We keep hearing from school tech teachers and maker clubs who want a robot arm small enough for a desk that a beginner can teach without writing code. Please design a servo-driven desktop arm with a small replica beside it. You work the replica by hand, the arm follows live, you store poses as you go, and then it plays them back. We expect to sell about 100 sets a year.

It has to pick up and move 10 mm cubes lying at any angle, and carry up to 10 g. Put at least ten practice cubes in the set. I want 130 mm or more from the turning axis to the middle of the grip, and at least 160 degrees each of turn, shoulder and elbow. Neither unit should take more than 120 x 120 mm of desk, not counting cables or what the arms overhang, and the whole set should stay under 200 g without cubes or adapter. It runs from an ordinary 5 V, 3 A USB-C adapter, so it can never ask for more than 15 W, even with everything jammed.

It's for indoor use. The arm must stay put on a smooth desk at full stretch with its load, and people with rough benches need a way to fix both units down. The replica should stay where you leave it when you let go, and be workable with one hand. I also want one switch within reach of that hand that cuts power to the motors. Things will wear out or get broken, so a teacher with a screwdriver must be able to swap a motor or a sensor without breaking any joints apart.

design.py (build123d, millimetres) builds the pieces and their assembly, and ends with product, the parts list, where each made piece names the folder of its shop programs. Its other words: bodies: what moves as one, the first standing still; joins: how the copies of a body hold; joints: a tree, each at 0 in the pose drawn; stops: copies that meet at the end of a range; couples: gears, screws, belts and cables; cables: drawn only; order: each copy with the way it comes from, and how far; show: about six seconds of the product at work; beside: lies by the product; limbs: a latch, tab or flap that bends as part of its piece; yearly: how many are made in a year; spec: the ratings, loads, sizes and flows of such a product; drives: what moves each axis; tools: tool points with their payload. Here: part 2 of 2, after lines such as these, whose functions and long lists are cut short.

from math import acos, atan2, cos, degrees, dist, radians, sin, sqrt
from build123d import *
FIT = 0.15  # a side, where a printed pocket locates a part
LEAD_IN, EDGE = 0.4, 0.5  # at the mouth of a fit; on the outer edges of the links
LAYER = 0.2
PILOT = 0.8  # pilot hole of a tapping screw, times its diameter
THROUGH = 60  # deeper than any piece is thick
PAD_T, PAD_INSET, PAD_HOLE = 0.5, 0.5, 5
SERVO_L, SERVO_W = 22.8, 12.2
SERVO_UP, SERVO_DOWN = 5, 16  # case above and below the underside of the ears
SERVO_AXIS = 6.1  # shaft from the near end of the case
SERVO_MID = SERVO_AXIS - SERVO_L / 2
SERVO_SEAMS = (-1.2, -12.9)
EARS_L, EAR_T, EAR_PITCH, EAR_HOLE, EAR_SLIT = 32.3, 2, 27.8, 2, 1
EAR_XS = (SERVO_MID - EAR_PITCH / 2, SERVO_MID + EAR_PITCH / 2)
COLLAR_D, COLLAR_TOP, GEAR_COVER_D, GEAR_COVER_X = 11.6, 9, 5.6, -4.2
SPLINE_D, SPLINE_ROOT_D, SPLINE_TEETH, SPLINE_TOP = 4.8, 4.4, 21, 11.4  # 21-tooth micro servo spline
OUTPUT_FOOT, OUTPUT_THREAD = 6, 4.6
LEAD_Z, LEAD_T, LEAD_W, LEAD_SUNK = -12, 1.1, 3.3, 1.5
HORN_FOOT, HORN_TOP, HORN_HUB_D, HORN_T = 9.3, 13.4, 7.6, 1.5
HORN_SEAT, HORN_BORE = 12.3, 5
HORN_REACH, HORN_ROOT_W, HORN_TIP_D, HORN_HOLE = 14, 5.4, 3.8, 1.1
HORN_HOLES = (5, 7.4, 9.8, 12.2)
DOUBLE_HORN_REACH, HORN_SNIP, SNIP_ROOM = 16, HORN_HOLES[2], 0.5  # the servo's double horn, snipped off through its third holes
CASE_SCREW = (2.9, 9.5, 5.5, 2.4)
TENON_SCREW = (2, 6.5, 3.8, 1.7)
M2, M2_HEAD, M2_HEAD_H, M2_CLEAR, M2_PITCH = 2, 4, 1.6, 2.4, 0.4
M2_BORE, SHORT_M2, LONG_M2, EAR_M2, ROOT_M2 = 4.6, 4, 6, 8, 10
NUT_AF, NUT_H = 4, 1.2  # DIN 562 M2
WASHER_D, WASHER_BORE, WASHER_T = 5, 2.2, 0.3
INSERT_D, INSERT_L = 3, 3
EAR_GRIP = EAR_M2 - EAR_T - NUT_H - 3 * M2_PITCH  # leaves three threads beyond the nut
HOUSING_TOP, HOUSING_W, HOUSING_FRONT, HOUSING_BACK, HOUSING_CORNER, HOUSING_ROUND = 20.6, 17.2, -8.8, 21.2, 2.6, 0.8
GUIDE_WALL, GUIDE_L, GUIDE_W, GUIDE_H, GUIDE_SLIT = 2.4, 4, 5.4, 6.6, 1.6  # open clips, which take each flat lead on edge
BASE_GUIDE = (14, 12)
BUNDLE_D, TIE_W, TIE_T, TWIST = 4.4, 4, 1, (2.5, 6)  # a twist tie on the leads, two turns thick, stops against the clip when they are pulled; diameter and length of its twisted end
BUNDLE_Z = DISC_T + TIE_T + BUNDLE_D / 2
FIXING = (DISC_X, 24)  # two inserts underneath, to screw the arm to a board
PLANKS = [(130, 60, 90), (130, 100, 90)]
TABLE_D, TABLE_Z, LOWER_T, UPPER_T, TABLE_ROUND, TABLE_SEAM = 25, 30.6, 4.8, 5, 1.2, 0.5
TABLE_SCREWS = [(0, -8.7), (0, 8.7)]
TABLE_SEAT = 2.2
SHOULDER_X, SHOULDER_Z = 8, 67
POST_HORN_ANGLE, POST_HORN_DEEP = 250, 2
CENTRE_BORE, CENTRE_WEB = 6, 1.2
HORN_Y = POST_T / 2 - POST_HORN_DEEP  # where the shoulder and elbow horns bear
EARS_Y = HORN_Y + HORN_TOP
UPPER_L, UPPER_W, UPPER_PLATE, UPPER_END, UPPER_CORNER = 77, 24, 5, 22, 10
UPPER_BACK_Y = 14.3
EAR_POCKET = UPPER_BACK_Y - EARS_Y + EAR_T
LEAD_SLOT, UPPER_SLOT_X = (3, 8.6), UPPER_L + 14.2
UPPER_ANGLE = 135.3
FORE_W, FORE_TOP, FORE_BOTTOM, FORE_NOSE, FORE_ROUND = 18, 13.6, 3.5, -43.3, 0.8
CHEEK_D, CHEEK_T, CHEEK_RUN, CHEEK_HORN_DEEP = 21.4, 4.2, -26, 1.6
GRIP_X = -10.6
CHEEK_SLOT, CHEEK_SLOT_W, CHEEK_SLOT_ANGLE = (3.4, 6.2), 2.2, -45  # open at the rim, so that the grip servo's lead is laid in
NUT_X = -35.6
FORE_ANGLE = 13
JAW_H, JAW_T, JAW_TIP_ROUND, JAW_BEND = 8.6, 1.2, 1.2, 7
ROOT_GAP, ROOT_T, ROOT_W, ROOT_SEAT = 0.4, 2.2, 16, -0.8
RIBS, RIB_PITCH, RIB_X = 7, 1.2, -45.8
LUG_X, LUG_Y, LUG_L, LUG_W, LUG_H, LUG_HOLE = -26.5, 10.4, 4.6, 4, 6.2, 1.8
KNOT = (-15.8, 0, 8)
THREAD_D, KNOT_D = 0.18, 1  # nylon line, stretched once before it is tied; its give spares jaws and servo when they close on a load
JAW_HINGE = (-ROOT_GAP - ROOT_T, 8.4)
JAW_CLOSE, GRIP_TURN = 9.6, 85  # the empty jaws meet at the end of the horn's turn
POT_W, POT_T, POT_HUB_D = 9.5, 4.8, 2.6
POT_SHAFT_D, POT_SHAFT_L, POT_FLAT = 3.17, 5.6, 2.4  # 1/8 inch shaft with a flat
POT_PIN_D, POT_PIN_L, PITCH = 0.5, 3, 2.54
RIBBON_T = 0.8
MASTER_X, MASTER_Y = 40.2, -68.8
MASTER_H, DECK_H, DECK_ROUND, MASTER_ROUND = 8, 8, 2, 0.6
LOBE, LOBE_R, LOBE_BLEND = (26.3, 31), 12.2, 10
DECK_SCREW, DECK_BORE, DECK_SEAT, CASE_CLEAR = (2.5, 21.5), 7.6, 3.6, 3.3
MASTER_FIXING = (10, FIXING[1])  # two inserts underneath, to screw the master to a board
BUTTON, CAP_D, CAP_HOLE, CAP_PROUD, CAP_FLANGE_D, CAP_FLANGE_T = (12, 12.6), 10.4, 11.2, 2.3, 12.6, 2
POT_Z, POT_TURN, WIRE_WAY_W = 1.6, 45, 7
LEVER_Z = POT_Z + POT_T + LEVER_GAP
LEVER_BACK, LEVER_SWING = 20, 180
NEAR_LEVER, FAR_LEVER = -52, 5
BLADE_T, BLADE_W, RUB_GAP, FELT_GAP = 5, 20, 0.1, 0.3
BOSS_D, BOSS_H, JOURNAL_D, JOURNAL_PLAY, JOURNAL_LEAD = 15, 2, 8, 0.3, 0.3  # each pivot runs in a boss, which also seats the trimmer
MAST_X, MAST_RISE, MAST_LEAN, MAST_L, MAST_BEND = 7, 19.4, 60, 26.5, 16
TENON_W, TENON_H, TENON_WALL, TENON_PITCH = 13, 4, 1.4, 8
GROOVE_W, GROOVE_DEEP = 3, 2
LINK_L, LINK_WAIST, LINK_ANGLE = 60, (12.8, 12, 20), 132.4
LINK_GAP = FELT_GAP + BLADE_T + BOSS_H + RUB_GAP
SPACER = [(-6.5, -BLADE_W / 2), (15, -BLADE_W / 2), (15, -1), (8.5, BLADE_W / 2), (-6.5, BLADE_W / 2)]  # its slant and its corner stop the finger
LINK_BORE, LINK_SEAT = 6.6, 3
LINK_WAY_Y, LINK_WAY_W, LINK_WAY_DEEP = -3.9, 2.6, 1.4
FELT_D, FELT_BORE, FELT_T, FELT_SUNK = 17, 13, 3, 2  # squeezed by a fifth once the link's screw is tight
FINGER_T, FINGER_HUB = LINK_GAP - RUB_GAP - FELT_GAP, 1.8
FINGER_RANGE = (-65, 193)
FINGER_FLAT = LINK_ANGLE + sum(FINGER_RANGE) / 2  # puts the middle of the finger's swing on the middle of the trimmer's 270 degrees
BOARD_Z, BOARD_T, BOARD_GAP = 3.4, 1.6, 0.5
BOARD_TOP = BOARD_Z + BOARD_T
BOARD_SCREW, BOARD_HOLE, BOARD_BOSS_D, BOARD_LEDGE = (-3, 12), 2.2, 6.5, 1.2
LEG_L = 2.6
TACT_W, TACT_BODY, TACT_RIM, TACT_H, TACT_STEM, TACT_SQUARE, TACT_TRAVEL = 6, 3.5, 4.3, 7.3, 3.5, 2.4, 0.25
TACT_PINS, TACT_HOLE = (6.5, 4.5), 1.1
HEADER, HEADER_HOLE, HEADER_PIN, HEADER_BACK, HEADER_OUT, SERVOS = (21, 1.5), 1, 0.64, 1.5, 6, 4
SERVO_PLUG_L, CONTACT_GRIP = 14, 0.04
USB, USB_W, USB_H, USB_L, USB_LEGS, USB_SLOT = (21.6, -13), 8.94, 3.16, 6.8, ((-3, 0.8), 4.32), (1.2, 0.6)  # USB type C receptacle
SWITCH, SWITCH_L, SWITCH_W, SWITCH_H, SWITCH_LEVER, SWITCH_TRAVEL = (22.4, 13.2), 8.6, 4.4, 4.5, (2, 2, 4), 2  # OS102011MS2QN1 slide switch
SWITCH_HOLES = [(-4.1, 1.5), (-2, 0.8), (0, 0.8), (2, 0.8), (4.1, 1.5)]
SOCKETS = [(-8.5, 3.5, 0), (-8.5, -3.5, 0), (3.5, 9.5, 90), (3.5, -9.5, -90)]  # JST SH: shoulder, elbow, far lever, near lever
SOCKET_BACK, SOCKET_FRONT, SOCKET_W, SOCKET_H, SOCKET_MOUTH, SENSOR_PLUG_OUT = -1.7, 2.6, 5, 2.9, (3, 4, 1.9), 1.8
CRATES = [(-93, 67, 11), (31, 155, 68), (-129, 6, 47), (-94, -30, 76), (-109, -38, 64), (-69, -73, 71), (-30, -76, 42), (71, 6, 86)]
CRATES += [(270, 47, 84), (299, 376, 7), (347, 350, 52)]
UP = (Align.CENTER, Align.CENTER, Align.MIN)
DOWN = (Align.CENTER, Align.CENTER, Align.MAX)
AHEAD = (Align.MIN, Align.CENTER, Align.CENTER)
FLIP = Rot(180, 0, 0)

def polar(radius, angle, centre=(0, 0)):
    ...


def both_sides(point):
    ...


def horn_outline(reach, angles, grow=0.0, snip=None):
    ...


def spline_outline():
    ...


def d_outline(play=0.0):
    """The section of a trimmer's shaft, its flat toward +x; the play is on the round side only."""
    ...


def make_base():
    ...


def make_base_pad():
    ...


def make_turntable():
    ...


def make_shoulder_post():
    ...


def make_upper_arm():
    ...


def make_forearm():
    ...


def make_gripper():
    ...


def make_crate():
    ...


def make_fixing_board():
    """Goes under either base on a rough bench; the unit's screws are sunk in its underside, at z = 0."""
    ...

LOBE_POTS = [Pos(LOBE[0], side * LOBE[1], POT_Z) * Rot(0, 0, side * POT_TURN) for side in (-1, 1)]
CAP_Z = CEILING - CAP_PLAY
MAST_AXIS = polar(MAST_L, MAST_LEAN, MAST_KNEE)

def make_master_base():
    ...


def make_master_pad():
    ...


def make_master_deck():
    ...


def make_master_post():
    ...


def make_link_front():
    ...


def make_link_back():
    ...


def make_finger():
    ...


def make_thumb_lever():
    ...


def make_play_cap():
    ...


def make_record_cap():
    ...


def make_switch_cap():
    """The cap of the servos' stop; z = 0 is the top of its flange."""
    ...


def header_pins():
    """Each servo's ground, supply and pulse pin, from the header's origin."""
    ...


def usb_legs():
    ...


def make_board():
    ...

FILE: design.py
# ---------------------------------------------------------------- bought parts


def make_servo_case():
    with BuildPart() as case:
        with BuildSketch(Plane.XY.offset(-SERVO_DOWN)):
            with Locations((SERVO_MID, 0)):
                RectangleRounded(SERVO_L, SERVO_W, 0.6)
        extrude(amount=SERVO_DOWN + SERVO_UP)
        chamfer(case.edges().group_by(Axis.Z)[-1], 0.3)
        for z in SERVO_SEAMS:  # seams between lid, middle and floor
            with BuildSketch(Plane.XY.offset(z)), Locations((SERVO_MID, 0)):
                Rectangle(SERVO_L + 1, SERVO_W + 1)
                Rectangle(SERVO_L - 0.4, SERVO_W - 0.4, mode=Mode.SUBTRACT)
            extrude(amount=-0.2, mode=Mode.SUBTRACT)
        with BuildSketch():
            with Locations((SERVO_MID, 0)):
                RectangleRounded(EARS_L, SERVO_W, 0.8)
                with GridLocations(EAR_PITCH, 0, 2, 1):
                    Circle(EAR_HOLE / 2, mode=Mode.SUBTRACT)
                with GridLocations(EARS_L, 0, 2, 1):
                    Rectangle(EARS_L - EAR_PITCH, EAR_SLIT, mode=Mode.SUBTRACT)
        extrude(amount=EAR_T)
        with BuildSketch(Plane.XY.offset(SERVO_UP)):
            Circle(COLLAR_D / 2)
            with Locations((GEAR_COVER_X, 0)):
                Circle(GEAR_COVER_D / 2)
        extrude(amount=COLLAR_TOP - SERVO_UP)
        with Locations((0, 0, COLLAR_TOP)):
            Hole(SPLINE_D / 2 + 0.05, COLLAR_TOP - OUTPUT_FOOT)
        with Locations((SERVO_AXIS, 0, LEAD_Z)):  # where the lead comes out
            Box(2 * LEAD_SUNK, LEAD_W + 0.6, LEAD_T + 0.6, mode=Mode.SUBTRACT)
    return case.part


def make_servo_output():
    with BuildPart() as output:
        with Locations((0, 0, OUTPUT_FOOT)):
            Cylinder(SPLINE_D / 2, HORN_FOOT - OUTPUT_FOOT, align=UP)
        extrude(Pos(0, 0, HORN_FOOT) * spline_outline(), SPLINE_TOP - HORN_FOOT, dir=(0, 0, 1))
        with Locations((0, 0, SPLINE_TOP)):
            Hole(M2 / 2, OUTPUT_THREAD)
    return output.part


def horn(reach, angles, snip=None):
    with BuildPart() as part:
        extrude(Pos(0, 0, HORN_TOP) * horn_outline(reach, angles, snip=snip), HORN_T, dir=(0, 0, -1))
        with Locations((0, 0, HORN_FOOT)):
            Cylinder(HORN_HUB_D / 2, HORN_TOP - HORN_FOOT, align=UP)
        extrude(Pos(0, 0, HORN_FOOT) * spline_outline(), SPLINE_TOP - HORN_FOOT, dir=(0, 0, 1), mode=Mode.SUBTRACT)
        with Locations((0, 0, HORN_TOP)):
            CounterBoreHole(M2_CLEAR / 2, HORN_BORE / 2, HORN_TOP - HORN_SEAT)
            with Locations(*[polar(r, angle) for angle in angles for r in HORN_HOLES]):
                Hole(HORN_HOLE / 2)
    return part.part


def make_horn():
    return horn(HORN_REACH, [0])


def make_double_horn():
    return horn(DOUBLE_HORN_REACH, [0, 180], HORN_SNIP)


def make_trimmer_body():
    with BuildPart() as body:
        Box(POT_W, POT_W, POT_T, align=UP)
        Hole(POT_HUB_D / 2 + 0.05)
        with Locations((0, 0, POT_T)):
            Hole(POT_SHAFT_D / 2 + 0.05, POT_T / 2)
        with Locations(Plane.YZ.shift_origin((0, 0, POT_T / 2)).offset(-POT_W / 2)), GridLocations(PITCH, 0, 3, 1):
            Cylinder(POT_PIN_D / 2, POT_PIN_L, align=DOWN)
    return body.part


def make_trimmer_rotor():
    with BuildPart() as rotor:
        Cylinder(POT_HUB_D / 2, POT_T / 2, align=UP)
        with Locations((0, 0, POT_T / 2)):
            Cylinder(POT_SHAFT_D / 2, POT_T / 2, align=UP)
        extrude(Pos(0, 0, POT_T) * d_outline(), POT_SHAFT_L, dir=(0, 0, 1))
        chamfer(rotor.edges().group_by(Axis.Z)[-1], LEAD_IN)
    return rotor.part


def make_felt_washer():
    with BuildPart() as felt:
        Cylinder(FELT_D / 2, FELT_T)
        Hole(FELT_BORE / 2)
    return felt.part


def make_tact_body():
    with BuildPart() as body:
        Box(TACT_W, TACT_W, TACT_BODY, align=UP)
        with Locations((0, 0, TACT_BODY)):
            Hole(TACT_STEM / 2 + 0.05, 1 + TACT_TRAVEL)
        with Locations((0, 0, 1)), GridLocations(*TACT_PINS, 2, 2):
            Box(0.6, 0.7, 1 + LEG_L, align=DOWN)
    return body.part


def make_tact_plunger():
    with BuildPart() as plunger:
        with Locations((0, 0, TACT_RIM)):
            Cylinder(TACT_STEM / 2, TACT_RIM - TACT_BODY + 1, align=DOWN)
            Box(TACT_SQUARE, TACT_SQUARE, TACT_H - TACT_RIM, align=UP)
    return plunger.part


def make_switch_body():
    with BuildPart() as body:
        Box(SWITCH_W, SWITCH_L, SWITCH_H, align=UP)
        with Locations((0, 0, SWITCH_H)):
            Box(SWITCH_LEVER[0] + 0.1, SWITCH_LEVER[1] + SWITCH_TRAVEL, 2, mode=Mode.SUBTRACT)
        for y, d in SWITCH_HOLES:
            with Locations((0, y)):
                Box(0.7 * d, 0.4, LEG_L, align=DOWN)
    return body.part


def make_switch_lever():
    with BuildPart() as lever:
        with Locations((0, -SWITCH_TRAVEL / 2, SWITCH_H - 1)):
            Box(*SWITCH_LEVER[:2], SWITCH_LEVER[2] + 1, align=UP)
    return lever.part


def make_servo_header():
    with BuildPart() as header:
        with Locations((HEADER_BACK + PITCH / 2, 0)):
            Box(PITCH, SERVOS * PITCH, 3 * PITCH, align=UP)
        for plug in header_pins():
            for x, y in plug:
                with Locations((x, y, PITCH / 2 - x)):
                    Box(HEADER_PIN, HEADER_PIN, PITCH / 2 - x + LEG_L, align=DOWN)
                with Locations((x - HEADER_PIN / 2, y, PITCH / 2 - x)):
                    Box(HEADER_PIN / 2 - x + HEADER_BACK + PITCH + HEADER_OUT, HEADER_PIN, HEADER_PIN, align=AHEAD)
    return header.part


def make_servo_plug():
    with BuildPart() as plug:
        Box(SERVO_PLUG_L, PITCH - 0.04, 3 * PITCH, align=AHEAD)
        chamfer(plug.edges().filter_by(Axis.X).group_by(Axis.Y)[0], 0.5)  # the key of a JR servo plug
        with Locations(*[(0, 0, k * PITCH) for k in (-1, 0, 1)]):
            Box(HEADER_OUT + 1, HEADER_PIN - CONTACT_GRIP, HEADER_PIN - CONTACT_GRIP, align=AHEAD, mode=Mode.SUBTRACT)
    return plug.part


def make_usb_socket():
    with BuildPart() as socket:
        with BuildSketch(Plane.YZ.shift_origin((0, 0, USB_H / 2))):
            RectangleRounded(USB_W, USB_H, 1.2)
        extrude(amount=USB_L / 2, both=True)
        with BuildSketch(Plane.YZ.shift_origin((0, 0, USB_H / 2)).offset(USB_L / 2)):
            SlotOverall(8.34, 2.56)
            Rectangle(6.69, 0.7, mode=Mode.SUBTRACT)
        extrude(amount=-6.2, mode=Mode.SUBTRACT)
        with Locations(*[(x, y, USB_H / 2) for x, y in usb_legs()]):
            Box(0.8, 0.28, USB_H / 2 + 1, align=DOWN)
    return socket.part


def make_sensor_socket():
    with BuildPart() as socket:
        with Locations((SOCKET_BACK, 0, SOCKET_H / 2)):
            Box(SOCKET_FRONT - SOCKET_BACK, SOCKET_W, SOCKET_H, align=AHEAD)
        with Locations((SOCKET_FRONT - SOCKET_MOUTH[0], 0, SOCKET_H / 2)):
            Box(*SOCKET_MOUTH, align=AHEAD, mode=Mode.SUBTRACT)
    return socket.part


def make_sensor_plug():
    with BuildPart() as plug:
        with Locations((SOCKET_FRONT - SOCKET_MOUTH[0], 0, SOCKET_H / 2)):
            Box(SOCKET_MOUTH[0], SOCKET_MOUTH[1] + CONTACT_GRIP, SOCKET_MOUTH[2] + CONTACT_GRIP, align=AHEAD)
        with Locations((SOCKET_FRONT, 0, SOCKET_H / 2)):
            Box(SENSOR_PLUG_OUT, SOCKET_W, SOCKET_H - 0.2, align=AHEAD)
    return plug.part


def pan_screw(d, length, head_d, head_h, point):
    """A pan-head screw with a cross recess; point is the length of its tapered end."""
    with BuildPart() as screw:
        with BuildSketch(Plane.XZ):
            with BuildLine():
                tip = 0.1 * d if point > d / 2 else d / 2 - point
                Polyline((0.3 * head_d, head_h), (0, head_h), (0, -length), (tip, -length), (d / 2, point - length), (d / 2, 0), (head_d / 2, 0), (head_d / 2, 0.45 * head_h))
                TangentArc((head_d / 2, 0.45 * head_h), (0.3 * head_d, head_h), tangent=(-0.15, 1))
            make_face()
        revolve()
        with Locations((0, 0, head_h)), PolarLocations(0, 2, angular_range=180):
            Box(0.6 * head_d, 0.13 * head_d, 0.6 * head_h, align=DOWN, mode=Mode.SUBTRACT)
    return screw.part


def make_case_screw():
    return pan_screw(*CASE_SCREW, PILOT * CASE_SCREW[0])


def make_tenon_screw():
    return pan_screw(*TENON_SCREW, PILOT * TENON_SCREW[0])


def make_short_screw():
    return pan_screw(M2, SHORT_M2, M2_HEAD, M2_HEAD_H, 0.25)


def make_long_screw():
    return pan_screw(M2, LONG_M2, M2_HEAD, M2_HEAD_H, 0.25)


def make_ear_screw():
    return pan_screw(M2, EAR_M2, M2_HEAD, M2_HEAD_H, 0.25)


def make_root_screw():
    return pan_screw(M2, ROOT_M2, M2_HEAD, M2_HEAD_H, 0.25)


def make_square_nut():
    with BuildPart() as nut:
        Box(NUT_AF, NUT_AF, NUT_H, align=UP)
        Hole(M2 / 2)
    return nut.part


def make_washer():
    with BuildPart() as washer:
        Cylinder(WASHER_D / 2, WASHER_T, align=UP)
        Hole(WASHER_BORE / 2)
    return washer.part


def make_twist_tie():
    r = BUNDLE_D / 2
    with BuildPart() as tie:
        with BuildSketch(Plane.YZ):
            Circle(r + TIE_T)
            Circle(r, mode=Mode.SUBTRACT)
        extrude(amount=TIE_W / 2, both=True)
        with Locations(Pos((TIE_W - TWIST[0]) / 2, r + TIE_T / 2, 0) * Rot(-90, 0, 0)):  # the twisted end lies against the clip's outer post
            Cylinder(TWIST[0] / 2, TWIST[1], align=UP)
    return tie.part


def make_insert():
    with BuildPart() as insert:
        Cylinder(INSERT_D / 2, INSERT_L, align=DOWN)
        Hole(M2 / 2)
    return insert.part


# ---------------------------------------------------------------- where everything stands


def upright(x, y, z, angle=0.0):
    """A frame whose z points at the viewer and whose x is turned up from +x by the angle."""
    return Pos(x, y, z) * Rot(90, 0, 0) * Rot(0, 0, angle)


def turned(angle):
    return Rot(0, 0, angle)


ELBOW_X, ELBOW_Z = polar(UPPER_L, UPPER_ANGLE, (SHOULDER_X, SHOULDER_Z))
AT_ARM = Pos(0, 0, PAD_T)
AT_TABLE = AT_ARM * Pos(0, 0, TABLE_Z)
AT_BASE_SERVO = AT_ARM * Pos(0, 0, HOUSING_TOP) * turned(180)
AT_UPPER = AT_ARM * upright(SHOULDER_X, UPPER_BACK_Y, SHOULDER_Z, UPPER_ANGLE)
AT_SHOULDER_SERVO = AT_ARM * upright(SHOULDER_X, EARS_Y, SHOULDER_Z, UPPER_ANGLE + 180)
AT_SHOULDER_HORN = AT_ARM * upright(SHOULDER_X, EARS_Y, SHOULDER_Z, POST_HORN_ANGLE)
AT_ELBOW_SERVO = AT_ARM * upright(ELBOW_X, EARS_Y, ELBOW_Z, UPPER_ANGLE)
AT_ELBOW_HORN = AT_ARM * upright(ELBOW_X, EARS_Y, ELBOW_Z, FORE_ANGLE + 180)
AT_FOREARM = AT_ARM * upright(ELBOW_X, HORN_Y + CHEEK_HORN_DEEP, ELBOW_Z, FORE_ANGLE)
AT_FORE_TOP = AT_FOREARM * Pos(0, FORE_TOP, FORE_W / 2) * Rot(-90, 0, 0)
AT_GRIP_SERVO = AT_FORE_TOP * Pos(GRIP_X, 0)
AT_GRIP_HORN = AT_GRIP_SERVO * turned(180)
AT_GRIPPER = AT_FORE_TOP * Pos(FORE_NOSE, 0, -JAW_H)
AT_CASES = [AT_BASE_SERVO, AT_SHOULDER_SERVO, AT_ELBOW_SERVO, AT_GRIP_SERVO]
AT_HORNS = [AT_BASE_SERVO, AT_SHOULDER_HORN, AT_ELBOW_HORN, AT_GRIP_HORN]
AT_REAR_EARS = [AT_BASE_SERVO * Pos(EAR_XS[0], 0), AT_GRIP_SERVO * Pos(EAR_XS[1], 0)]
AT_ARM_EARS = [servo * Pos(x, 0) for servo in AT_CASES[1:3] for x in EAR_XS]
PLATE_OVER_EARS = EAR_T + UPPER_PLATE - EAR_POCKET
TIE_X = BASE_GUIDE[0] - GUIDE_L / 2 - TIE_W / 2

AT_MASTER = Pos(MASTER_X, MASTER_Y, PAD_T)
AT_BOARD_TOP = AT_MASTER * Pos(0, 0, BOARD_TOP)
AT_MAST = AT_MASTER * upright(MAST_X, -BLADE_T / 2, MASTER_H + DECK_H)
AT_LINK = AT_MAST * Pos(*MAST_AXIS, FELT_GAP) * turned(LINK_ANGLE) * Pos(LINK_L / 2, 0)
AT_FINGER = AT_LINK * Pos(LINK_L / 2, 0, -RUB_GAP) * turned(-LINK_ANGLE)
AT_LEVERS = [AT_MASTER * Pos(x, y, LEVER_Z) * turned(angle) for (x, y), angle in zip(both_sides(LOBE), (NEAR_LEVER, FAR_LEVER))]
AT_POTS = [AT_MAST * Pos(*MAST_AXIS) * turned(MAST_LEAN) * FLIP, AT_LINK * Pos(LINK_L / 2, 0, BLADE_T) * FLIP, *[AT_MASTER * pot for pot in LOBE_POTS]]
AT_ROTORS = [AT_LINK * Pos(-LINK_L / 2, 0, -FELT_GAP) * FLIP, AT_FINGER * Pos(0, 0, RUB_GAP + BLADE_T) * turned(FINGER_FLAT) * FLIP, *[lever * Pos(0, 0, POT_Z - LEVER_Z) for lever in AT_LEVERS]]
AT_FELTS = [AT_LINK * Pos(-LINK_L / 2, 0, (FELT_SUNK - FELT_GAP) / 2), AT_FINGER * Pos(0, 0, (FELT_SUNK - FELT_GAP) / 2 - FINGER_T - FINGER_HUB)]
AT_BUTTONS = [AT_BOARD_TOP * Pos(*point) for point in both_sides(BUTTON)]
AT_SOCKETS = [AT_BOARD_TOP * Pos(x, y) * turned(angle) for x, y, angle in SOCKETS]
AT_PLUGS = [AT_BOARD_TOP * Pos(*HEADER) * Pos(HEADER_BACK + PITCH, plug[0][1], 1.5 * PITCH) for plug in header_pins()]

if __name__ == "__main__":
    servo_case, servo_output, single_horn = make_servo_case(), make_servo_output(), make_horn()
    trimmer_body, trimmer_rotor, felt_washer, thumb_lever = make_trimmer_body(), make_trimmer_rotor(), make_felt_washer(), make_thumb_lever()
    tact_body, tact_plunger, sensor_socket, sensor_plug, servo_plug = make_tact_body(), make_tact_plunger(), make_sensor_socket(), make_sensor_plug(), make_servo_plug()
    case_screw, tenon_screw, short_screw, long_screw, ear_screw = make_case_screw(), make_tenon_screw(), make_short_screw(), make_long_screw(), make_ear_screw()
    square_nut, washer, insert, crate, fixing_board = make_square_nut(), make_washer(), make_insert(), make_crate(), make_fixing_board()
    assembly = Compound(children=[
        AT_ARM * make_base(),  # Base-1
        Location() * make_base_pad(),  # Base pad-1
        AT_TABLE * make_turntable(),  # Turntable-1
        AT_TABLE * Pos(0, 0, LOWER_T) * make_shoulder_post(),  # Shoulder post-1
        AT_UPPER * make_upper_arm(),  # Upper arm-1
        AT_FOREARM * make_forearm(),  # Forearm-1
        AT_GRIPPER * make_gripper(),  # Gripper-1
        *[place * servo_case for place in AT_CASES],  # Servo case
        *[place * servo_output for place in AT_HORNS],  # Servo output
        AT_BASE_SERVO * make_double_horn(),  # Double horn-1
        *[place * single_horn for place in AT_HORNS[1:]],  # Horn
        AT_TABLE * Pos(0, 0, LOWER_T) * long_screw,  # Long screw-1
        *[place * Pos(0, 0, HORN_TOP + CENTRE_WEB) * long_screw for place in AT_HORNS[1:3]],  # Long screw
        *[AT_TABLE * Pos(x, y, TABLE_SEAT) * FLIP * long_screw for x, y in TABLE_SCREWS],  # Long screw
        *[ear * Pos(0, 0, -EAR_GRIP) * FLIP * ear_screw for ear in AT_REAR_EARS],  # Ear screw
        *[ear * Pos(0, 0, PLATE_OVER_EARS + WASHER_T) * turned(30) * ear_screw for ear in AT_ARM_EARS],  # Ear screw
        *[ear * Pos(0, 0, PLATE_OVER_EARS) * washer for ear in AT_ARM_EARS],  # Washer
        *[ear * Pos(0, 0, EAR_T) * square_nut for ear in AT_REAR_EARS],  # Square nut
        *[ear * FLIP * square_nut for ear in AT_ARM_EARS],  # Square nut
        AT_GRIP_HORN * Pos(0, 0, HORN_SEAT) * short_screw,  # Short screw-1
        AT_GRIPPER * Pos(ROOT_SEAT, 0, JAW_H / 2) * Rot(0, -90, 0) * make_root_screw(),  # Root screw-1
        AT_FORE_TOP * Pos(NUT_X - NUT_H / 2 - FIT, 0, -JAW_H / 2) * Rot(0, 90, 0) * square_nut,  # Square nut-7
        AT_ARM * Pos(TIE_X, BASE_GUIDE[1], BUNDLE_Z) * make_twist_tie(),  # Twist tie-1
        AT_MASTER * make_master_base(),  # Master base-1
        Pos(MASTER_X, MASTER_Y) * make_master_pad(),  # Master pad-1
        AT_MASTER * Pos(0, 0, MASTER_H) * make_master_deck(),  # Master deck-1
        AT_MAST * make_master_post(),  # Master post-1
        AT_LINK * make_link_front(),  # Link front-1
        AT_LINK * Pos(0, 0, -LINK_GAP) * make_link_back(),  # Link back-1
        AT_FINGER * make_finger(),  # Finger-1
        *[place * thumb_lever for place in AT_LEVERS],  # Thumb lever
        AT_BUTTONS[0] * Pos(0, 0, CAP_Z - BOARD_TOP) * make_play_cap(),  # Play cap-1
        AT_BUTTONS[1] * Pos(0, 0, CAP_Z - BOARD_TOP) * make_record_cap(),  # Record cap-1
        AT_MASTER * Pos(SWITCH[0], SWITCH[1] - SWITCH_TRAVEL / 2, CAP_Z) * make_switch_cap(),  # Switch cap-1
        *[place * trimmer_body for place in AT_POTS],  # Trimmer body
        *[place * trimmer_rotor for place in AT_ROTORS],  # Trimmer rotor
        *[place * felt_washer for place in AT_FELTS],  # Felt washer
        AT_MASTER * Pos(0, 0, BOARD_Z) * make_board(),  # Board-1
        *[place * tact_body for place in AT_BUTTONS],  # Button body
        *[place * tact_plunger for place in AT_BUTTONS],  # Button plunger
        AT_BOARD_TOP * Pos(*SWITCH) * make_switch_body(),  # Switch body-1
        AT_BOARD_TOP * Pos(*SWITCH) * make_switch_lever(),  # Switch lever-1
        AT_BOARD_TOP * Pos(*HEADER) * make_servo_header(),  # Servo header-1
        AT_BOARD_TOP * Pos(*USB) * make_usb_socket(),  # Supply socket-1
        *[place * sensor_socket for place in AT_SOCKETS],  # Sensor socket
        *[place * sensor_plug for place in AT_SOCKETS],  # Sensor plug
        *[place * servo_plug for place in AT_PLUGS],  # Servo plug
        *[AT_MASTER * Pos(x, y, BOARD_Z) * insert for x, y in both_sides(BOARD_SCREW)],  # Insert
        *[AT_TABLE * Pos(x, y, LOWER_T) * FLIP * insert for x, y in TABLE_SCREWS],  # Insert
        *[AT_ARM * Pos(x, y) * FLIP * insert for x, y in both_sides(FIXING)],  # Insert
        *[AT_MASTER * Pos(x, y) * FLIP * insert for x, y in both_sides(MASTER_FIXING)],  # Insert
        *[AT_BOARD_TOP * Pos(x, y) * short_screw for x, y in both_sides(BOARD_SCREW)],  # Short screw
        *[AT_MASTER * Pos(x, y, MASTER_H + DECK_SEAT) * case_screw for x, y in both_sides(DECK_SCREW)],  # Case screw
        AT_LINK * Pos(0, 0, LINK_SEAT) * turned(-25) * case_screw,  # Case screw-3
        *[AT_MASTER * Pos(MAST_X + side * TENON_PITCH / 2, 0, MASTER_H + DECK_H - TENON_H - 1.6) * FLIP * tenon_screw for side in (-1, 1)],  # Tenon screw
        *[Pos(x, y) * turned(angle) * crate for x, y, angle in CRATES],  # Crate
        *[Pos(x, y) * turned(angle) * fixing_board for x, y, angle in PLANKS],  # Fixing board
    ])


def at(place, *point):
    """A point of a piece, in the product's frame."""
    return [round(v, 3) for v in (place * Pos(*point)).position]


def way(place, *direction):
    """A direction of a piece, in the product's frame."""
    return [round(v, 5) for v in ((place * Pos(*direction)).position - place.position).normalized()]


def copies(name, *numbers):
    return [f"{name}-{n}" for n in numbers]


def printed(folder, material="PLA"):
    return {"folder": folder, "material": material, "finish": "#ffc410 plastic"}


SERVO = "hobby servo micro 9 g, plastic gears, brass output tapped M2, 4.8 V, 0.18 N m at stall"
TRIMMER = "potentiometer 3/8 in square (3310 type), conductive plastic, 10k linear, 270 deg, 50,000 cycles, flatted 1/8 in shaft"
TACT = "6 mm tactile push switch, 7.3 high, square head, 3.5 N, 12 V 50 mA, legs clipped"
SLIDER = "upright SPDT slide switch OS102011MS2QN1, break before make, 12 V 0.1 A, legs clipped"

PIECES = {
    "Base": printed("base"),
    "Turntable": printed("turntable"),
    "Shoulder post": printed("shoulder_post"),
    "Upper arm": printed("upper_arm"),
    "Forearm": printed("forearm"),
    "Gripper": printed("gripper", "PETG"),
    "Master base": printed("master_base"),
    "Master deck": printed("master_deck"),
    "Master post": printed("master_post"),
    "Link front": printed("link_front"),
    "Link back": printed("link_back"),
    "Finger": printed("finger"),
    "Thumb lever": printed("thumb_lever"),
    "Play cap": printed("play_cap"),
    "Record cap": printed("record_cap"),
    "Switch cap": printed("switch_cap"),
    "Crate": printed("crate"),
    "Fixing board": printed("fixing_board"),
    "Base pad": {"folder": "base_pad", "material": "foam", "finish": "black foam"},  # self-adhesive micro-suction tape
    "Master pad": {"folder": "master_pad", "material": "foam", "finish": "black foam"},  # self-adhesive micro-suction tape
    "Board": {"folder": "board", "material": "FR4", "finish": "green plastic"},  # solder mask
    "Servo case": {"bought": SERVO, "material": "PC", "finish": "#1b3a4b plastic", "grams": 8.4},
    "Servo output": {"bought": SERVO, "material": "brass", "finish": "brass", "grams": 0.6,
                     "threads": [{"male": False, "d": M2, "pitch": M2_PITCH, "from": [0, 0, SPLINE_TOP], "to": [0, 0, SPLINE_TOP - OUTPUT_THREAD]}]},
    "Horn": {"bought": "servo horn, single arm, 21-tooth spline 4.8", "material": "PA6", "finish": "white plastic", "grams": 0.2},
    "Double horn": {"bought": "servo horn, double arm 32 long, 21-tooth spline 4.8, both arms snipped at the third hole", "material": "PA6", "finish": "white plastic", "grams": 0.2},
    "Trimmer body": {"bought": TRIMMER, "material": "PBT-GF30", "finish": "#4aa3f0 plastic", "grams": 0.8},
    "Trimmer rotor": {"bought": TRIMMER, "material": "PA6", "finish": "white plastic", "grams": 0.2},
    "Felt washer": {"bought": "felt washer 17 x 13 x 3, soft wool felt SAE F-13", "material": "felt", "finish": "#e8d9a0 felt", "grams": 0.1},
    "Button body": {"bought": TACT, "material": "PA6", "finish": "black plastic", "grams": 0.25},
    "Button plunger": {"bought": TACT, "material": "acetal (POM)", "finish": "grey plastic", "grams": 0.04},
    "Switch body": {"bought": SLIDER, "material": "zinc steel", "finish": "zinc steel", "grams": 0.37},
    "Switch lever": {"bought": SLIDER, "material": "acetal (POM)", "finish": "black plastic", "grams": 0.04},
    "Servo header": {"bought": "pin header 3 x 4, 2.54 mm pitch, angled, 3 A", "material": "brass", "finish": "black plastic", "grams": 1},
    "Supply socket": {"bought": "USB-C socket, 6 pins, power only, 5 V 3 A", "material": "stainless steel 304", "finish": "nickel", "grams": 0.6},

    "Sensor socket": {"bought": "JST SH socket, 3 pins, side entry", "material": "PA6", "finish": "white plastic", "grams": 0.1},
    "Sensor plug": {"bought": "JST SH plug, 3 pins, on three-wire ribbon", "material": "PA6", "finish": "white plastic", "grams": 0.1},
    "Servo plug": {"bought": "JR servo plug, 3 crimp contacts, 3 A", "material": "PA6", "finish": "black plastic", "grams": 0.4},
    "Case screw": {"bought": "TAPPING 2.9x9.5"},
    "Tenon screw": {"bought": "TAPPING 2x6.5"},
    "Short screw": {"bought": "ISO7045 M2x4"},
    "Long screw": {"bought": "ISO7045 M2x6"},  # all M2 screws are locked with a dab of varnish
    "Ear screw": {"bought": "ISO7045 M2x8"},
    "Root screw": {"bought": "ISO7045 M2x10"},
    "Square nut": {"bought": "thin square nut DIN 562, M2, black", "material": "mild steel S235", "finish": "blackened steel", "grams": 0.12,
                   "threads": [{"male": False, "d": M2, "pitch": M2_PITCH, "from": [0, 0, 0], "to": [0, 0, NUT_H]}]},
    "Washer": {"bought": "ISO7089 M2"},
    "Twist tie": {"bought": "twist tie, plastic-covered steel wire, 4 wide and 0.5 thick, wound twice round the four leads", "material": "PA6", "finish": "white plastic", "grams": 0.1},  # opens by hand
    "Insert": {"bought": "INSERT M2x3"},
}

BODIES = {
    "frame": ["Base-1", "Servo case-1", "Master base-1", "Master deck-1", "Master post-1"],
    "turret": ["Turntable-1", "Shoulder post-1", "Double horn-1", "Horn-1", *copies("Servo output", 1, 2), *copies("Long screw", 1, 2, 4, 5), *copies("Insert", 3, 4)],
    "upper arm": ["Upper arm-1", *copies("Servo case", 2, 3), *copies("Ear screw", 3, 4, 5, 6), *copies("Washer", 1, 2, 3, 4), *copies("Square nut", 3, 4, 5, 6)],
    "forearm": ["Forearm-1", "Gripper-1", "Servo output-3", "Horn-2", "Servo case-4", "Long screw-3", "Ear screw-2", "Root screw-1", *copies("Square nut", 2, 7)],
    "grip horn": ["Servo output-4", "Horn-3", "Short screw-1"],
    "link": ["Link front-1", "Link back-1", "Case screw-3", "Trimmer rotor-1", "Trimmer body-2", "Felt washer-1"],
    "finger": ["Finger-1", "Trimmer rotor-2", "Felt washer-2"],
    "near lever": ["Thumb lever-1", "Trimmer rotor-3"],
    "far lever": ["Thumb lever-2", "Trimmer rotor-4"],
    "play button": ["Play cap-1", "Button plunger-1"],
    "record button": ["Record cap-1", "Button plunger-2"],
    "slider": ["Switch lever-1", "Switch cap-1"],
}
SOLDERED = ["Button body-1", "Button body-2", "Switch body-1", "Servo header-1", "Supply socket-1", *copies("Sensor socket", 1, 2, 3, 4)]
JOINS = [
    *[[part, "Board-1", "solder"] for part in SOLDERED],
    # The plugs hold by their contact springs
    *[[f"Sensor plug-{n}", f"Sensor socket-{n}", "press"] for n in (1, 2, 3, 4)],
    *[[plug, "Servo header-1", "press"] for plug in copies("Servo plug", 1, 2, 3, 4)],
    # The inserts are knurled and melted in
    *[[brass, piece, "press"] for piece, numbers in (("Master base-1", (1, 2, 7, 8)), ("Shoulder post-1", (3, 4)), ("Base-1", (5, 6))) for brass in copies("Insert", *numbers)],
    ["Play cap-1", "Button plunger-1", "rests"],
    ["Record cap-1", "Button plunger-2", "rests"],
    ["Switch cap-1", "Switch lever-1", "rests"],
    ["Base pad-1", "Base-1", "glue"],
    ["Master pad-1", "Master base-1", "glue"],
    # Cases and trimmer shafts are pressed between crush ribs, so that nothing turns idle; all can be pushed out again
    ["Servo case-1", "Base-1", "press"],
    ["Servo case-4", "Forearm-1", "press"],
    *[[f"Trimmer body-{n}", holder, "press"] for n, holder in enumerate(("Master post-1", "Link front-1", "Master base-1", "Master base-1"), 1)],
    *[[f"Trimmer rotor-{n}", hub, "press"] for n, hub in enumerate(("Link back-1", "Finger-1", "Thumb lever-1", "Thumb lever-2"), 1)],
]

PITCH_AXIS, PLUMB = [0, 1, 0], [0, 0, 1]
LINK_RANGE = [LINK_ANGLE - 180, LINK_ANGLE]
NEAR_RANGE = [LEVER_BACK - LEVER_SWING - NEAR_LEVER, LEVER_BACK - NEAR_LEVER]
FAR_RANGE = [-LEVER_BACK - FAR_LEVER, LEVER_SWING - LEVER_BACK - FAR_LEVER]
# Base, shoulder and elbow have their servos' whole 180 degrees; the controller stops the grip where the jaws meet.
# Each felt presses with about 2.5 N and holds 11 N mm, against 7 N mm for link and finger held out level; the journals take the hand's force at the stops.
JOINTS = [
    {"name": "base", "type": "hinge", "on": "frame", "moves": "turret", "at": at(AT_BASE_SERVO, 0, 0, SPLINE_TOP), "axis": PLUMB, "range": [-90, 90]},
    {"name": "shoulder", "type": "hinge", "on": "turret", "moves": "upper arm", "at": at(AT_SHOULDER_SERVO, 0, 0, SPLINE_TOP), "axis": PITCH_AXIS, "range": [UPPER_ANGLE - 180, UPPER_ANGLE]},
    {"name": "elbow", "type": "hinge", "on": "upper arm", "moves": "forearm", "at": at(AT_ELBOW_SERVO, 0, 0, SPLINE_TOP), "axis": PITCH_AXIS, "range": [-65, 115]},
    {"name": "grip", "type": "hinge", "on": "forearm", "moves": "grip horn", "at": at(AT_GRIP_SERVO, 0, 0, SPLINE_TOP), "axis": way(AT_GRIP_SERVO, 0, 0, 1), "range": [0, GRIP_TURN]},
    {"name": "master shoulder", "type": "hinge", "on": "frame", "moves": "link", "at": at(AT_POTS[0], 0, 0, POT_T), "axis": PITCH_AXIS, "range": LINK_RANGE, "holds_by": ["Felt washer-1", "Master post-1"]},
    {"name": "master elbow", "type": "hinge", "on": "link", "moves": "finger", "at": at(AT_POTS[1], 0, 0, POT_T), "axis": PITCH_AXIS, "range": list(FINGER_RANGE), "holds_by": ["Felt washer-2", "Link back-1"]},
    {"name": "grip lever", "type": "hinge", "on": "frame", "moves": "near lever", "at": at(AT_POTS[2], 0, 0, POT_T), "axis": PLUMB, "range": NEAR_RANGE},
    {"name": "base lever", "type": "hinge", "on": "frame", "moves": "far lever", "at": at(AT_POTS[3], 0, 0, POT_T), "axis": PLUMB, "range": FAR_RANGE},
    {"name": "play", "type": "slide", "on": "frame", "moves": "play button", "at": at(AT_BUTTONS[0], 0, 0, TACT_BODY), "axis": [0, 0, -1], "range": [0, TACT_TRAVEL], "holds_by": ["Button body-1", "Button plunger-1"]},
    {"name": "record", "type": "slide", "on": "frame", "moves": "record button", "at": at(AT_BUTTONS[1], 0, 0, TACT_BODY), "axis": [0, 0, -1], "range": [0, TACT_TRAVEL], "holds_by": ["Button body-2", "Button plunger-2"]},
    {"name": "servo switch", "type": "slide", "on": "frame", "moves": "slider", "at": at(AT_BOARD_TOP, *SWITCH, SWITCH_H), "axis": [0, 1, 0], "range": [0, SWITCH_TRAVEL]},
]
STOPS = [
    *[{"joint": "master shoulder", "at": end, "between": ["Link back-1", "Master post-1"]} for end in LINK_RANGE],
    *[{"joint": "master elbow", "at": end, "between": ["Finger-1", "Link back-1"]} for end in FINGER_RANGE],
    *[{"joint": "grip lever", "at": end, "between": ["Thumb lever-1", "Master deck-1"]} for end in NEAR_RANGE],
    *[{"joint": "base lever", "at": end, "between": ["Thumb lever-2", "Master deck-1"]} for end in FAR_RANGE],
    *[{"joint": joint, "at": TACT_TRAVEL, "between": [f"Button plunger-{n}", f"Button body-{n}"]} for joint, n in (("play", 1), ("record", 2))],
    *[{"joint": "servo switch", "at": end, "between": ["Switch lever-1", "Switch body-1"]} for end in (0, SWITCH_TRAVEL)],
]
JAWS = (("near jaw", -1), ("far jaw", 1))
LIMBS = [{"name": name, "of": "Gripper-1", "box": [[-THROUGH, min(side, side * ROOT_W), -1], [JAW_HINGE[0] - FIT, max(side, side * ROOT_W), JAW_H + 1]],
          "at": at(AT_GRIPPER, JAW_HINGE[0], side * JAW_HINGE[1], JAW_H / 2), "axis": way(AT_GRIPPER, 0, 0, side), "range": [0, JAW_CLOSE]} for name, side in JAWS]


def run(body, place, *stations):
    """Points of a cable on one body, each a place and a heading in the frame given."""
    return [[body, at(place, *point), way(place, *heading)] for point, heading in stations]


X, Y, Z, NX, NY, NZ = (1, 0, 0), (0, 1, 0), (0, 0, 1), (-1, 0, 0), (0, -1, 0), (0, 0, -1)
LEAD_START = ((SERVO_AXIS - LEAD_SUNK + 0.3, 0, LEAD_Z), X)
TABLE_RUN = [((36, 11), -15), ((62, -7), -35), ((90, -28), -50), ((102, -52), -95)]  # middle of the four leads on the table, and their heading


def to_master(lane):
    """A servo lead from the guide on the base, across the table, to its plug; lane 0 lies nearest the housing."""
    side = (lane - (SERVOS - 1) / 2) * 2
    y, z = polar(BUNDLE_D / 4, 225 - 90 * lane, (BASE_GUIDE[1], BUNDLE_Z))
    guide = [((x, y, z), X) for x in (TIE_X - TIE_W / 2 - 1, BASE_GUIDE[0] + GUIDE_L)]
    table = [((*polar(side, heading + 90, point), z), (*polar(1, heading), 0)) for (point, heading), z in zip(TABLE_RUN, (3, 1, 1, 3))]
    return run("frame", AT_ARM, *guide, *table) + run("frame", AT_PLUGS[SERVOS - 1 - lane], ((SERVO_PLUG_L + 3, 0, 0), NX), ((SERVO_PLUG_L, 0, 0), NX))


def down_the_link(lane):
    """The elbow's or the gripper's lead along the back of the upper arm."""
    y, z = -8.2 - 1.6 * lane, -1.6
    return run("upper arm", AT_UPPER, ((UPPER_L - 13, y, z), NX), ((UPPER_L / 2, 0.8 - 1.6 * lane, z - 1), NX), ((13, y, z), NX), ((0, y, -9), (-1, 0, -1)))


def shoulder_loop(lane):
    """The slack between the upper arm and the base."""
    return run("turret", AT_ARM, ((33, 36 + 2 * lane, 42), NZ)) + run("frame", AT_ARM, ((12, 26 + 2 * lane, 24), (-1, -0.7, -0.7)), ((0.8, 14.5 + 1.5 * lane, 14.5), (0, -0.5, -1)))


def into_socket(number, *stations):
    mouth_x = SOCKET_FRONT + SENSOR_PLUG_OUT
    return run("frame", AT_MASTER, *stations) + run("frame", AT_SOCKETS[number], ((mouth_x, 0, SOCKET_H / 2), NX))


def down_the_post(side):
    z = GROOVE_DEEP / 2 - BLADE_T
    return run("frame", AT_MAST, ((side * 0.6, MAST_RISE - 5, z), NY), ((side * 0.6, -TENON_H - 0.6, z), NY))


def service_loop(side):
    """Spare wire under the deck, so that the deck can lie beside the base while the plug goes in."""
    loop = [((3, 1.1, 8.2), NX), ((-8.5, 1.1, 9), NX), ((-12.6, 4.6, 10.4), Y), ((-6, 12.6, 11.8), (1, 1, 0)), ((-1, 14.4, 11.8), X), ((3, 10.4, 11.8), NY), ((-1, 6, 11.8), (-1, -0.3, 0)),
            ((-6.4, 2.6, 10.8), (-1, -0.2, -0.2)), ((-9.8, 5.6, 9.8), Y), ((-6.4, 8.8, 9.4), (1, 0.2, 0)), ((-0.6, 9.6, 9), X), ((2.4, 6.6, 8.3), (0, -1, -0.25)), ((-0.7, 3.5, 7), (-1, 0, -0.25))]
    return [((x, side * y, z), (u, side * v, w)) for (x, y, z), (u, v, w) in loop]


POT_PINS = ((-POT_W / 2 - POT_PIN_L, 0, POT_T / 2), NX)
DOWN_POST = (*polar(1, MAST_LEAN + 180), 0)
WIRE_Z = BOARD_TOP + SOCKET_H / 2
SERVO_LEADS = [
    run("frame", AT_BASE_SERVO, LEAD_START)
    + run("frame", AT_ARM, ((-6.9, 3.2, 9), Y), ((-6.9, HOUSING_W / 2 - 1, 9), Y), ((-2.4, 12, 8), (1, 0, -0.2))) + to_master(0),
    run("upper arm", AT_SHOULDER_SERVO, LEAD_START, ((SERVO_AXIS + 3, 0, LEAD_Z), X)) + shoulder_loop(1) + to_master(1),
    run("upper arm", AT_ELBOW_SERVO, LEAD_START, ((SERVO_AXIS + 1, 0, LEAD_Z), X), ((SERVO_AXIS + 6.4, -5.4, LEAD_Z), NY), ((SERVO_AXIS + 1, -10.8, LEAD_Z), NX))
    + down_the_link(0) + shoulder_loop(2) + to_master(2),
    run("forearm", AT_GRIP_SERVO, LEAD_START) + run("forearm", AT_FOREARM, ((0.6, 3.6, 8.4), (1, 0.7, -0.4)), ((*CHEEK_SLOT, CHEEK_T - 1), NZ), ((*CHEEK_SLOT, 0.4), NZ))
    + run("upper arm", AT_UPPER * Pos(UPPER_L, 0), ((6.7, -10.9, 7.4), (1, -1, 0)), ((15, -11, 9), (0.7, 1, 0.3)), ((15, -4, 9.6), (-0.3, 1, -0.3)))  # slack for the elbow
    + run("upper arm", AT_UPPER * Pos(UPPER_SLOT_X, 0), ((0, 1, UPPER_PLATE - 1), NZ), ((0, 1, 0.5), NZ), ((0, -4.4, -4.8), NY), ((-6, -10.4, -4), NX))
    + down_the_link(1) + shoulder_loop(3) + to_master(3),
]
SENSOR_LEADS = [
    run("frame", AT_POTS[0], POT_PINS) + run("frame", AT_MAST, ((*polar(MAST_L - 15, MAST_LEAN, (-0.6, MAST_RISE + 0.3)), GROOVE_DEEP / 2 - BLADE_T), DOWN_POST))
    + down_the_post(-1) + into_socket(0, *service_loop(1)),
    run("link", AT_POTS[1], POT_PINS)
    + run("link", AT_LINK, ((SPACER[1][0] - 0.5, LINK_WAY_Y, -LINK_WAY_DEEP / 2), NX), ((SPACER[0][0], LINK_WAY_Y, -LINK_WAY_DEEP / 2), NX), ((-20, -11, BOSS_H / 2 - LINK_GAP), (-1, -0.7, 0)))
    + run("frame", AT_MAST * Pos(*MAST_AXIS, -BLADE_T - BOSS_H / 2), ((15, -3, 0), NY), ((3, -15, 0), (-1, 0, 0)), ((-7, -14.5, 0.6), (-1, -0.8, 0.3)))
    + run("frame", AT_MAST, ((*polar(3, MAST_LEAN, (0.8, MAST_RISE - 0.3)), GROOVE_DEEP / 2 - BLADE_T), DOWN_POST))
    + down_the_post(1) + into_socket(1, *service_loop(-1)),
    *[run("frame", pot, POT_PINS) + into_socket(socket, ((15.4, side * 20.1, WIRE_Z - 0.4), (-1, -side, 0.3)), ((10, side * 17.6, WIRE_Z), NX), ((7.2, side * 17.6, WIRE_Z), NX))
      for pot, socket, side in ((AT_POTS[2], 3, -1), (AT_POTS[3], 2, 1))],
]
THREAD_HOLE = at(AT_GRIP_HORN, HORN_HOLES[1], 0, HORN_TOP - HORN_T)  # further out, the grip servo would be over its continuous rating
THREAD_FINISH = "#d9cfc0 nylon"
THREAD_KNOT = at(AT_GRIPPER, *KNOT)
THREAD_LUGS = [at(AT_GRIPPER, x, y, LUG_H + THREAD_D / 2) for x, y in both_sides((LUG_X, LUG_Y))]


def thread(lug):
    """One strand of the thread: straight from the horn to the knot, and on to a jaw's lug."""
    # The tail is woven through the horn's other holes, where it is drawn taut and can be taken up later
    hole, knot, end = Vector(THREAD_HOLE), Vector(THREAD_KNOT), Vector(lug)
    pull, cross = (knot - hole).normalized(), (end - knot).normalized()
    stations = [("grip horn", hole, pull), ("forearm", knot - pull, pull), ("forearm", knot + cross, cross), ("forearm", end, cross)]
    return {"d": THREAD_D, "finish": THREAD_FINISH, "through": [[body, list(point), list(heading)] for body, point, heading in stations]}


# Supply: 5 V from a USB-C adapter at J1, which limits itself to 3 A; the tracks, header and plugs of the servo rail bear that.
# Logic rail: 4.7 V, 15 mA, through F1 (resettable, 0.1 A) and D1, with its own 10 uF. It feeds the ATtiny1614 and the four trimmers.
# Servo rail: 5 V, 2.8 A with all four servos stalled, through Q1 (a 35 A MOSFET), which comes on softly (under 1 A into C1).
# The slide switch on the deck turns Q1 off: that is the stop.
# Base, shoulder, elbow and grip servo: each has its driver and position sensor inside, and one flat three-wire lead to its column of J2.
# Plus is the middle pin and each pulse goes through 1k, so a plug that is put on reversed does no harm.
# Shoulder, elbow, base and grip trimmer: a three-wire ribbon each, sleeved on its pins, to J3 to J6, and on to an analogue input. Both buttons stand on the board.
# All leads are made up to length on the bench and keep their plugs: each clip and slot on their way is open, or passes a plug.
CABLES = [
    *[{"d": LEAD_T, "finish": "#8a3a1c pvc", "through": lead} for lead in SERVO_LEADS],
    *[{"d": RIBBON_T, "finish": "grey pvc", "through": lead} for lead in SENSOR_LEADS],
    *[thread(lug) for lug in THREAD_LUGS],
    {"d": KNOT_D, "finish": THREAD_FINISH, "through": run("forearm", AT_GRIPPER * Pos(*KNOT), *[((x * KNOT_D / 2, 0, 0), X) for x in (-1, 1)])},  # the knot
]


def put(names, side=Z, travel=25):
    return {"put": names if isinstance(names, list) else [names], "from": list(side), "travel": travel}


def servo(number):
    return [f"Servo case-{number}", f"Servo output-{number}"]


def trimmer(number):
    return [f"Trimmer body-{number}", f"Trimmer rotor-{number}"]


def plug_in(number):
    return {"put": [f"Sensor plug-{number}"], "path": [[(SOCKET_MOUTH[0] + LAYER) * v for v in way(AT_SOCKETS[number - 1], *X)], [0, 0, 20]]}


FORE_UP, FORE_DOWN = way(AT_FORE_TOP, *Z), way(AT_FORE_TOP, *NZ)
ORDER = [
    {"put": ["Base-1"]}, put(copies("Insert", 5, 6), NZ),
    {"group": "turret", "steps": [
        {"put": servo(1)}, put("Double horn-1"), put("Turntable-1"), put("Long screw-1"),
        {"group": "post", "steps": [{"put": ["Shoulder post-1"]}, put(copies("Insert", 3, 4), NZ)]},
        put("@post"), put(copies("Long screw", 4, 5), NZ, 35)]},
    put("@turret"), put("Square nut-1"), put("Ear screw-1", NZ, 30), put("Base pad-1", NZ),
    {"group": "upper arm", "steps": [
        {"put": ["Upper arm-1"]}, put(servo(2), Y), put(servo(3), Y), put(copies("Square nut", 3, 4, 5, 6), Y),
        put(copies("Washer", 1, 2, 3, 4), NY), put(copies("Ear screw", 3, 4, 5, 6), NY), put(copies("Horn", 1, 2), NY)]},
    put("@upper arm", Y), put("Long screw-2", NY),
    {"group": "forearm", "steps": [
        {"put": ["Forearm-1"]}, put("Square nut-7", FORE_UP), put("Gripper-1", FORE_UP), put("Root screw-1", way(AT_FORE_TOP, *NX), 65),
        put(servo(4), FORE_UP), put("Square nut-2", FORE_UP), put("Ear screw-2", FORE_DOWN, 30), put("Horn-3", FORE_UP), put("Short screw-1", FORE_UP)]},
    put("@forearm", NY), put("Long screw-3", NY, 30), {"put": ["Twist tie-1"], "in_place": "tied"},
    put("Master base-1", NY, 10), put(copies("Insert", 1, 2)), put(copies("Insert", 7, 8), NZ), put("Master pad-1", NZ),
    put(trimmer(3)), put(trimmer(4)), put(copies("Thumb lever", 1, 2)),
    {"group": "board", "steps": [
        {"put": ["Board-1"]}, put(copies("Sensor socket", 1, 2, 3, 4)), put("Supply socket-1"), put(["Button body-1", "Button plunger-1"]), put(["Button body-2", "Button plunger-2"]),
        put(["Switch body-1", "Switch lever-1"]), put("Servo header-1"), put(["Play cap-1", "Record cap-1", "Switch cap-1"])]},
    put("@board"), put(copies("Short screw", 2, 3)), plug_in(3), plug_in(4),
    {"group": "master arm", "steps": [
        {"put": ["Master deck-1"]}, put("Master post-1"), put(copies("Tenon screw", 1, 2), NZ), put(trimmer(1), NY), put("Link back-1", Y),
        {"group": "finger side", "steps": [{"put": ["Link front-1"]}, put(trimmer(2), NY), put("Felt washer-1", Y), put("Finger-1", Y), put("Felt washer-2", Y)]},
        put("@finger side", NY), put("Case screw-3", NY)]},
    # The plugs of shoulder and elbow go down through the deck, and into their sockets while the deck lies beside the base
    plug_in(1), plug_in(2),
    put("@master arm"), put(copies("Case screw", 1, 2)),
    *[put(plug, X) for plug in copies("Servo plug", 1, 2, 3, 4)],
    put(copies("Crate", *range(1, len(CRATES) + 1)), Z, 12),
    put(copies("Fixing board", 1, 2), Z, 12),
]


def pose(base, shoulder, elbow, seconds):
    """The hand moves the master, and the arm follows."""
    return {"move": {"base": base, "shoulder": shoulder, "elbow": elbow, "base lever": 65 + base, "master shoulder": shoulder, "master elbow": elbow}, "seconds": seconds}


def squeeze(angle):
    return {"move": {"grip": angle, "grip lever": -angle}, "seconds": 0.5}


product = {
    "name": "Desktop robot arm with teaching master",
    "yearly": 100,
    "pieces": PIECES,
    "bodies": BODIES,
    "joins": JOINS,
    "joints": JOINTS,
    "stops": STOPS,
    "limbs": LIMBS,
    "couples": [{"follows": name, "drive": "grip", "ratio": JAW_CLOSE / GRIP_TURN, "cable": True} for name, _ in JAWS],
    "drives": [{"joint": joint, "by": servo(n), "rated": 0.06, "peak": 0.18, "speed": 500, "brake": False} for n, joint in enumerate(("base", "shoulder", "elbow", "grip"), 1)],
    # Leaning far back, or stretched out with its payload, the arm has its weight beyond the disc's rim, by 25 N mm at worst.
    # On a smooth desk its pad holds about 190 N mm at 1 N a square centimetre; on a rough bench both bases are screwed down by their inserts.
    "tools": [{"on": "Gripper-1", "at": at(AT_GRIPPER, RIB_X, 0, JAW_H / 2), "payload_kg": 0.01}],
    "cables": CABLES,
    "order": ORDER,
    "beside": copies("Crate", *range(1, len(CRATES) + 1)) + copies("Fixing board", 1, 2),
    "show": [pose(42.6, 0, -10, 0.8), pose(42.6, -27, -33, 0.8), squeeze(11), pose(42.6, 25, -10, 0.8), pose(-55, 25, -10, 1.2), pose(-55, -27, -33, 0.8), squeeze(0),
             pose(-20, 50, 30, 0.8), squeeze(GRIP_TURN), squeeze(0), pose(0, 0, 0, 0.7)],
    "spec": {"grams": 178, "volts": 5, "watts": 15},
}
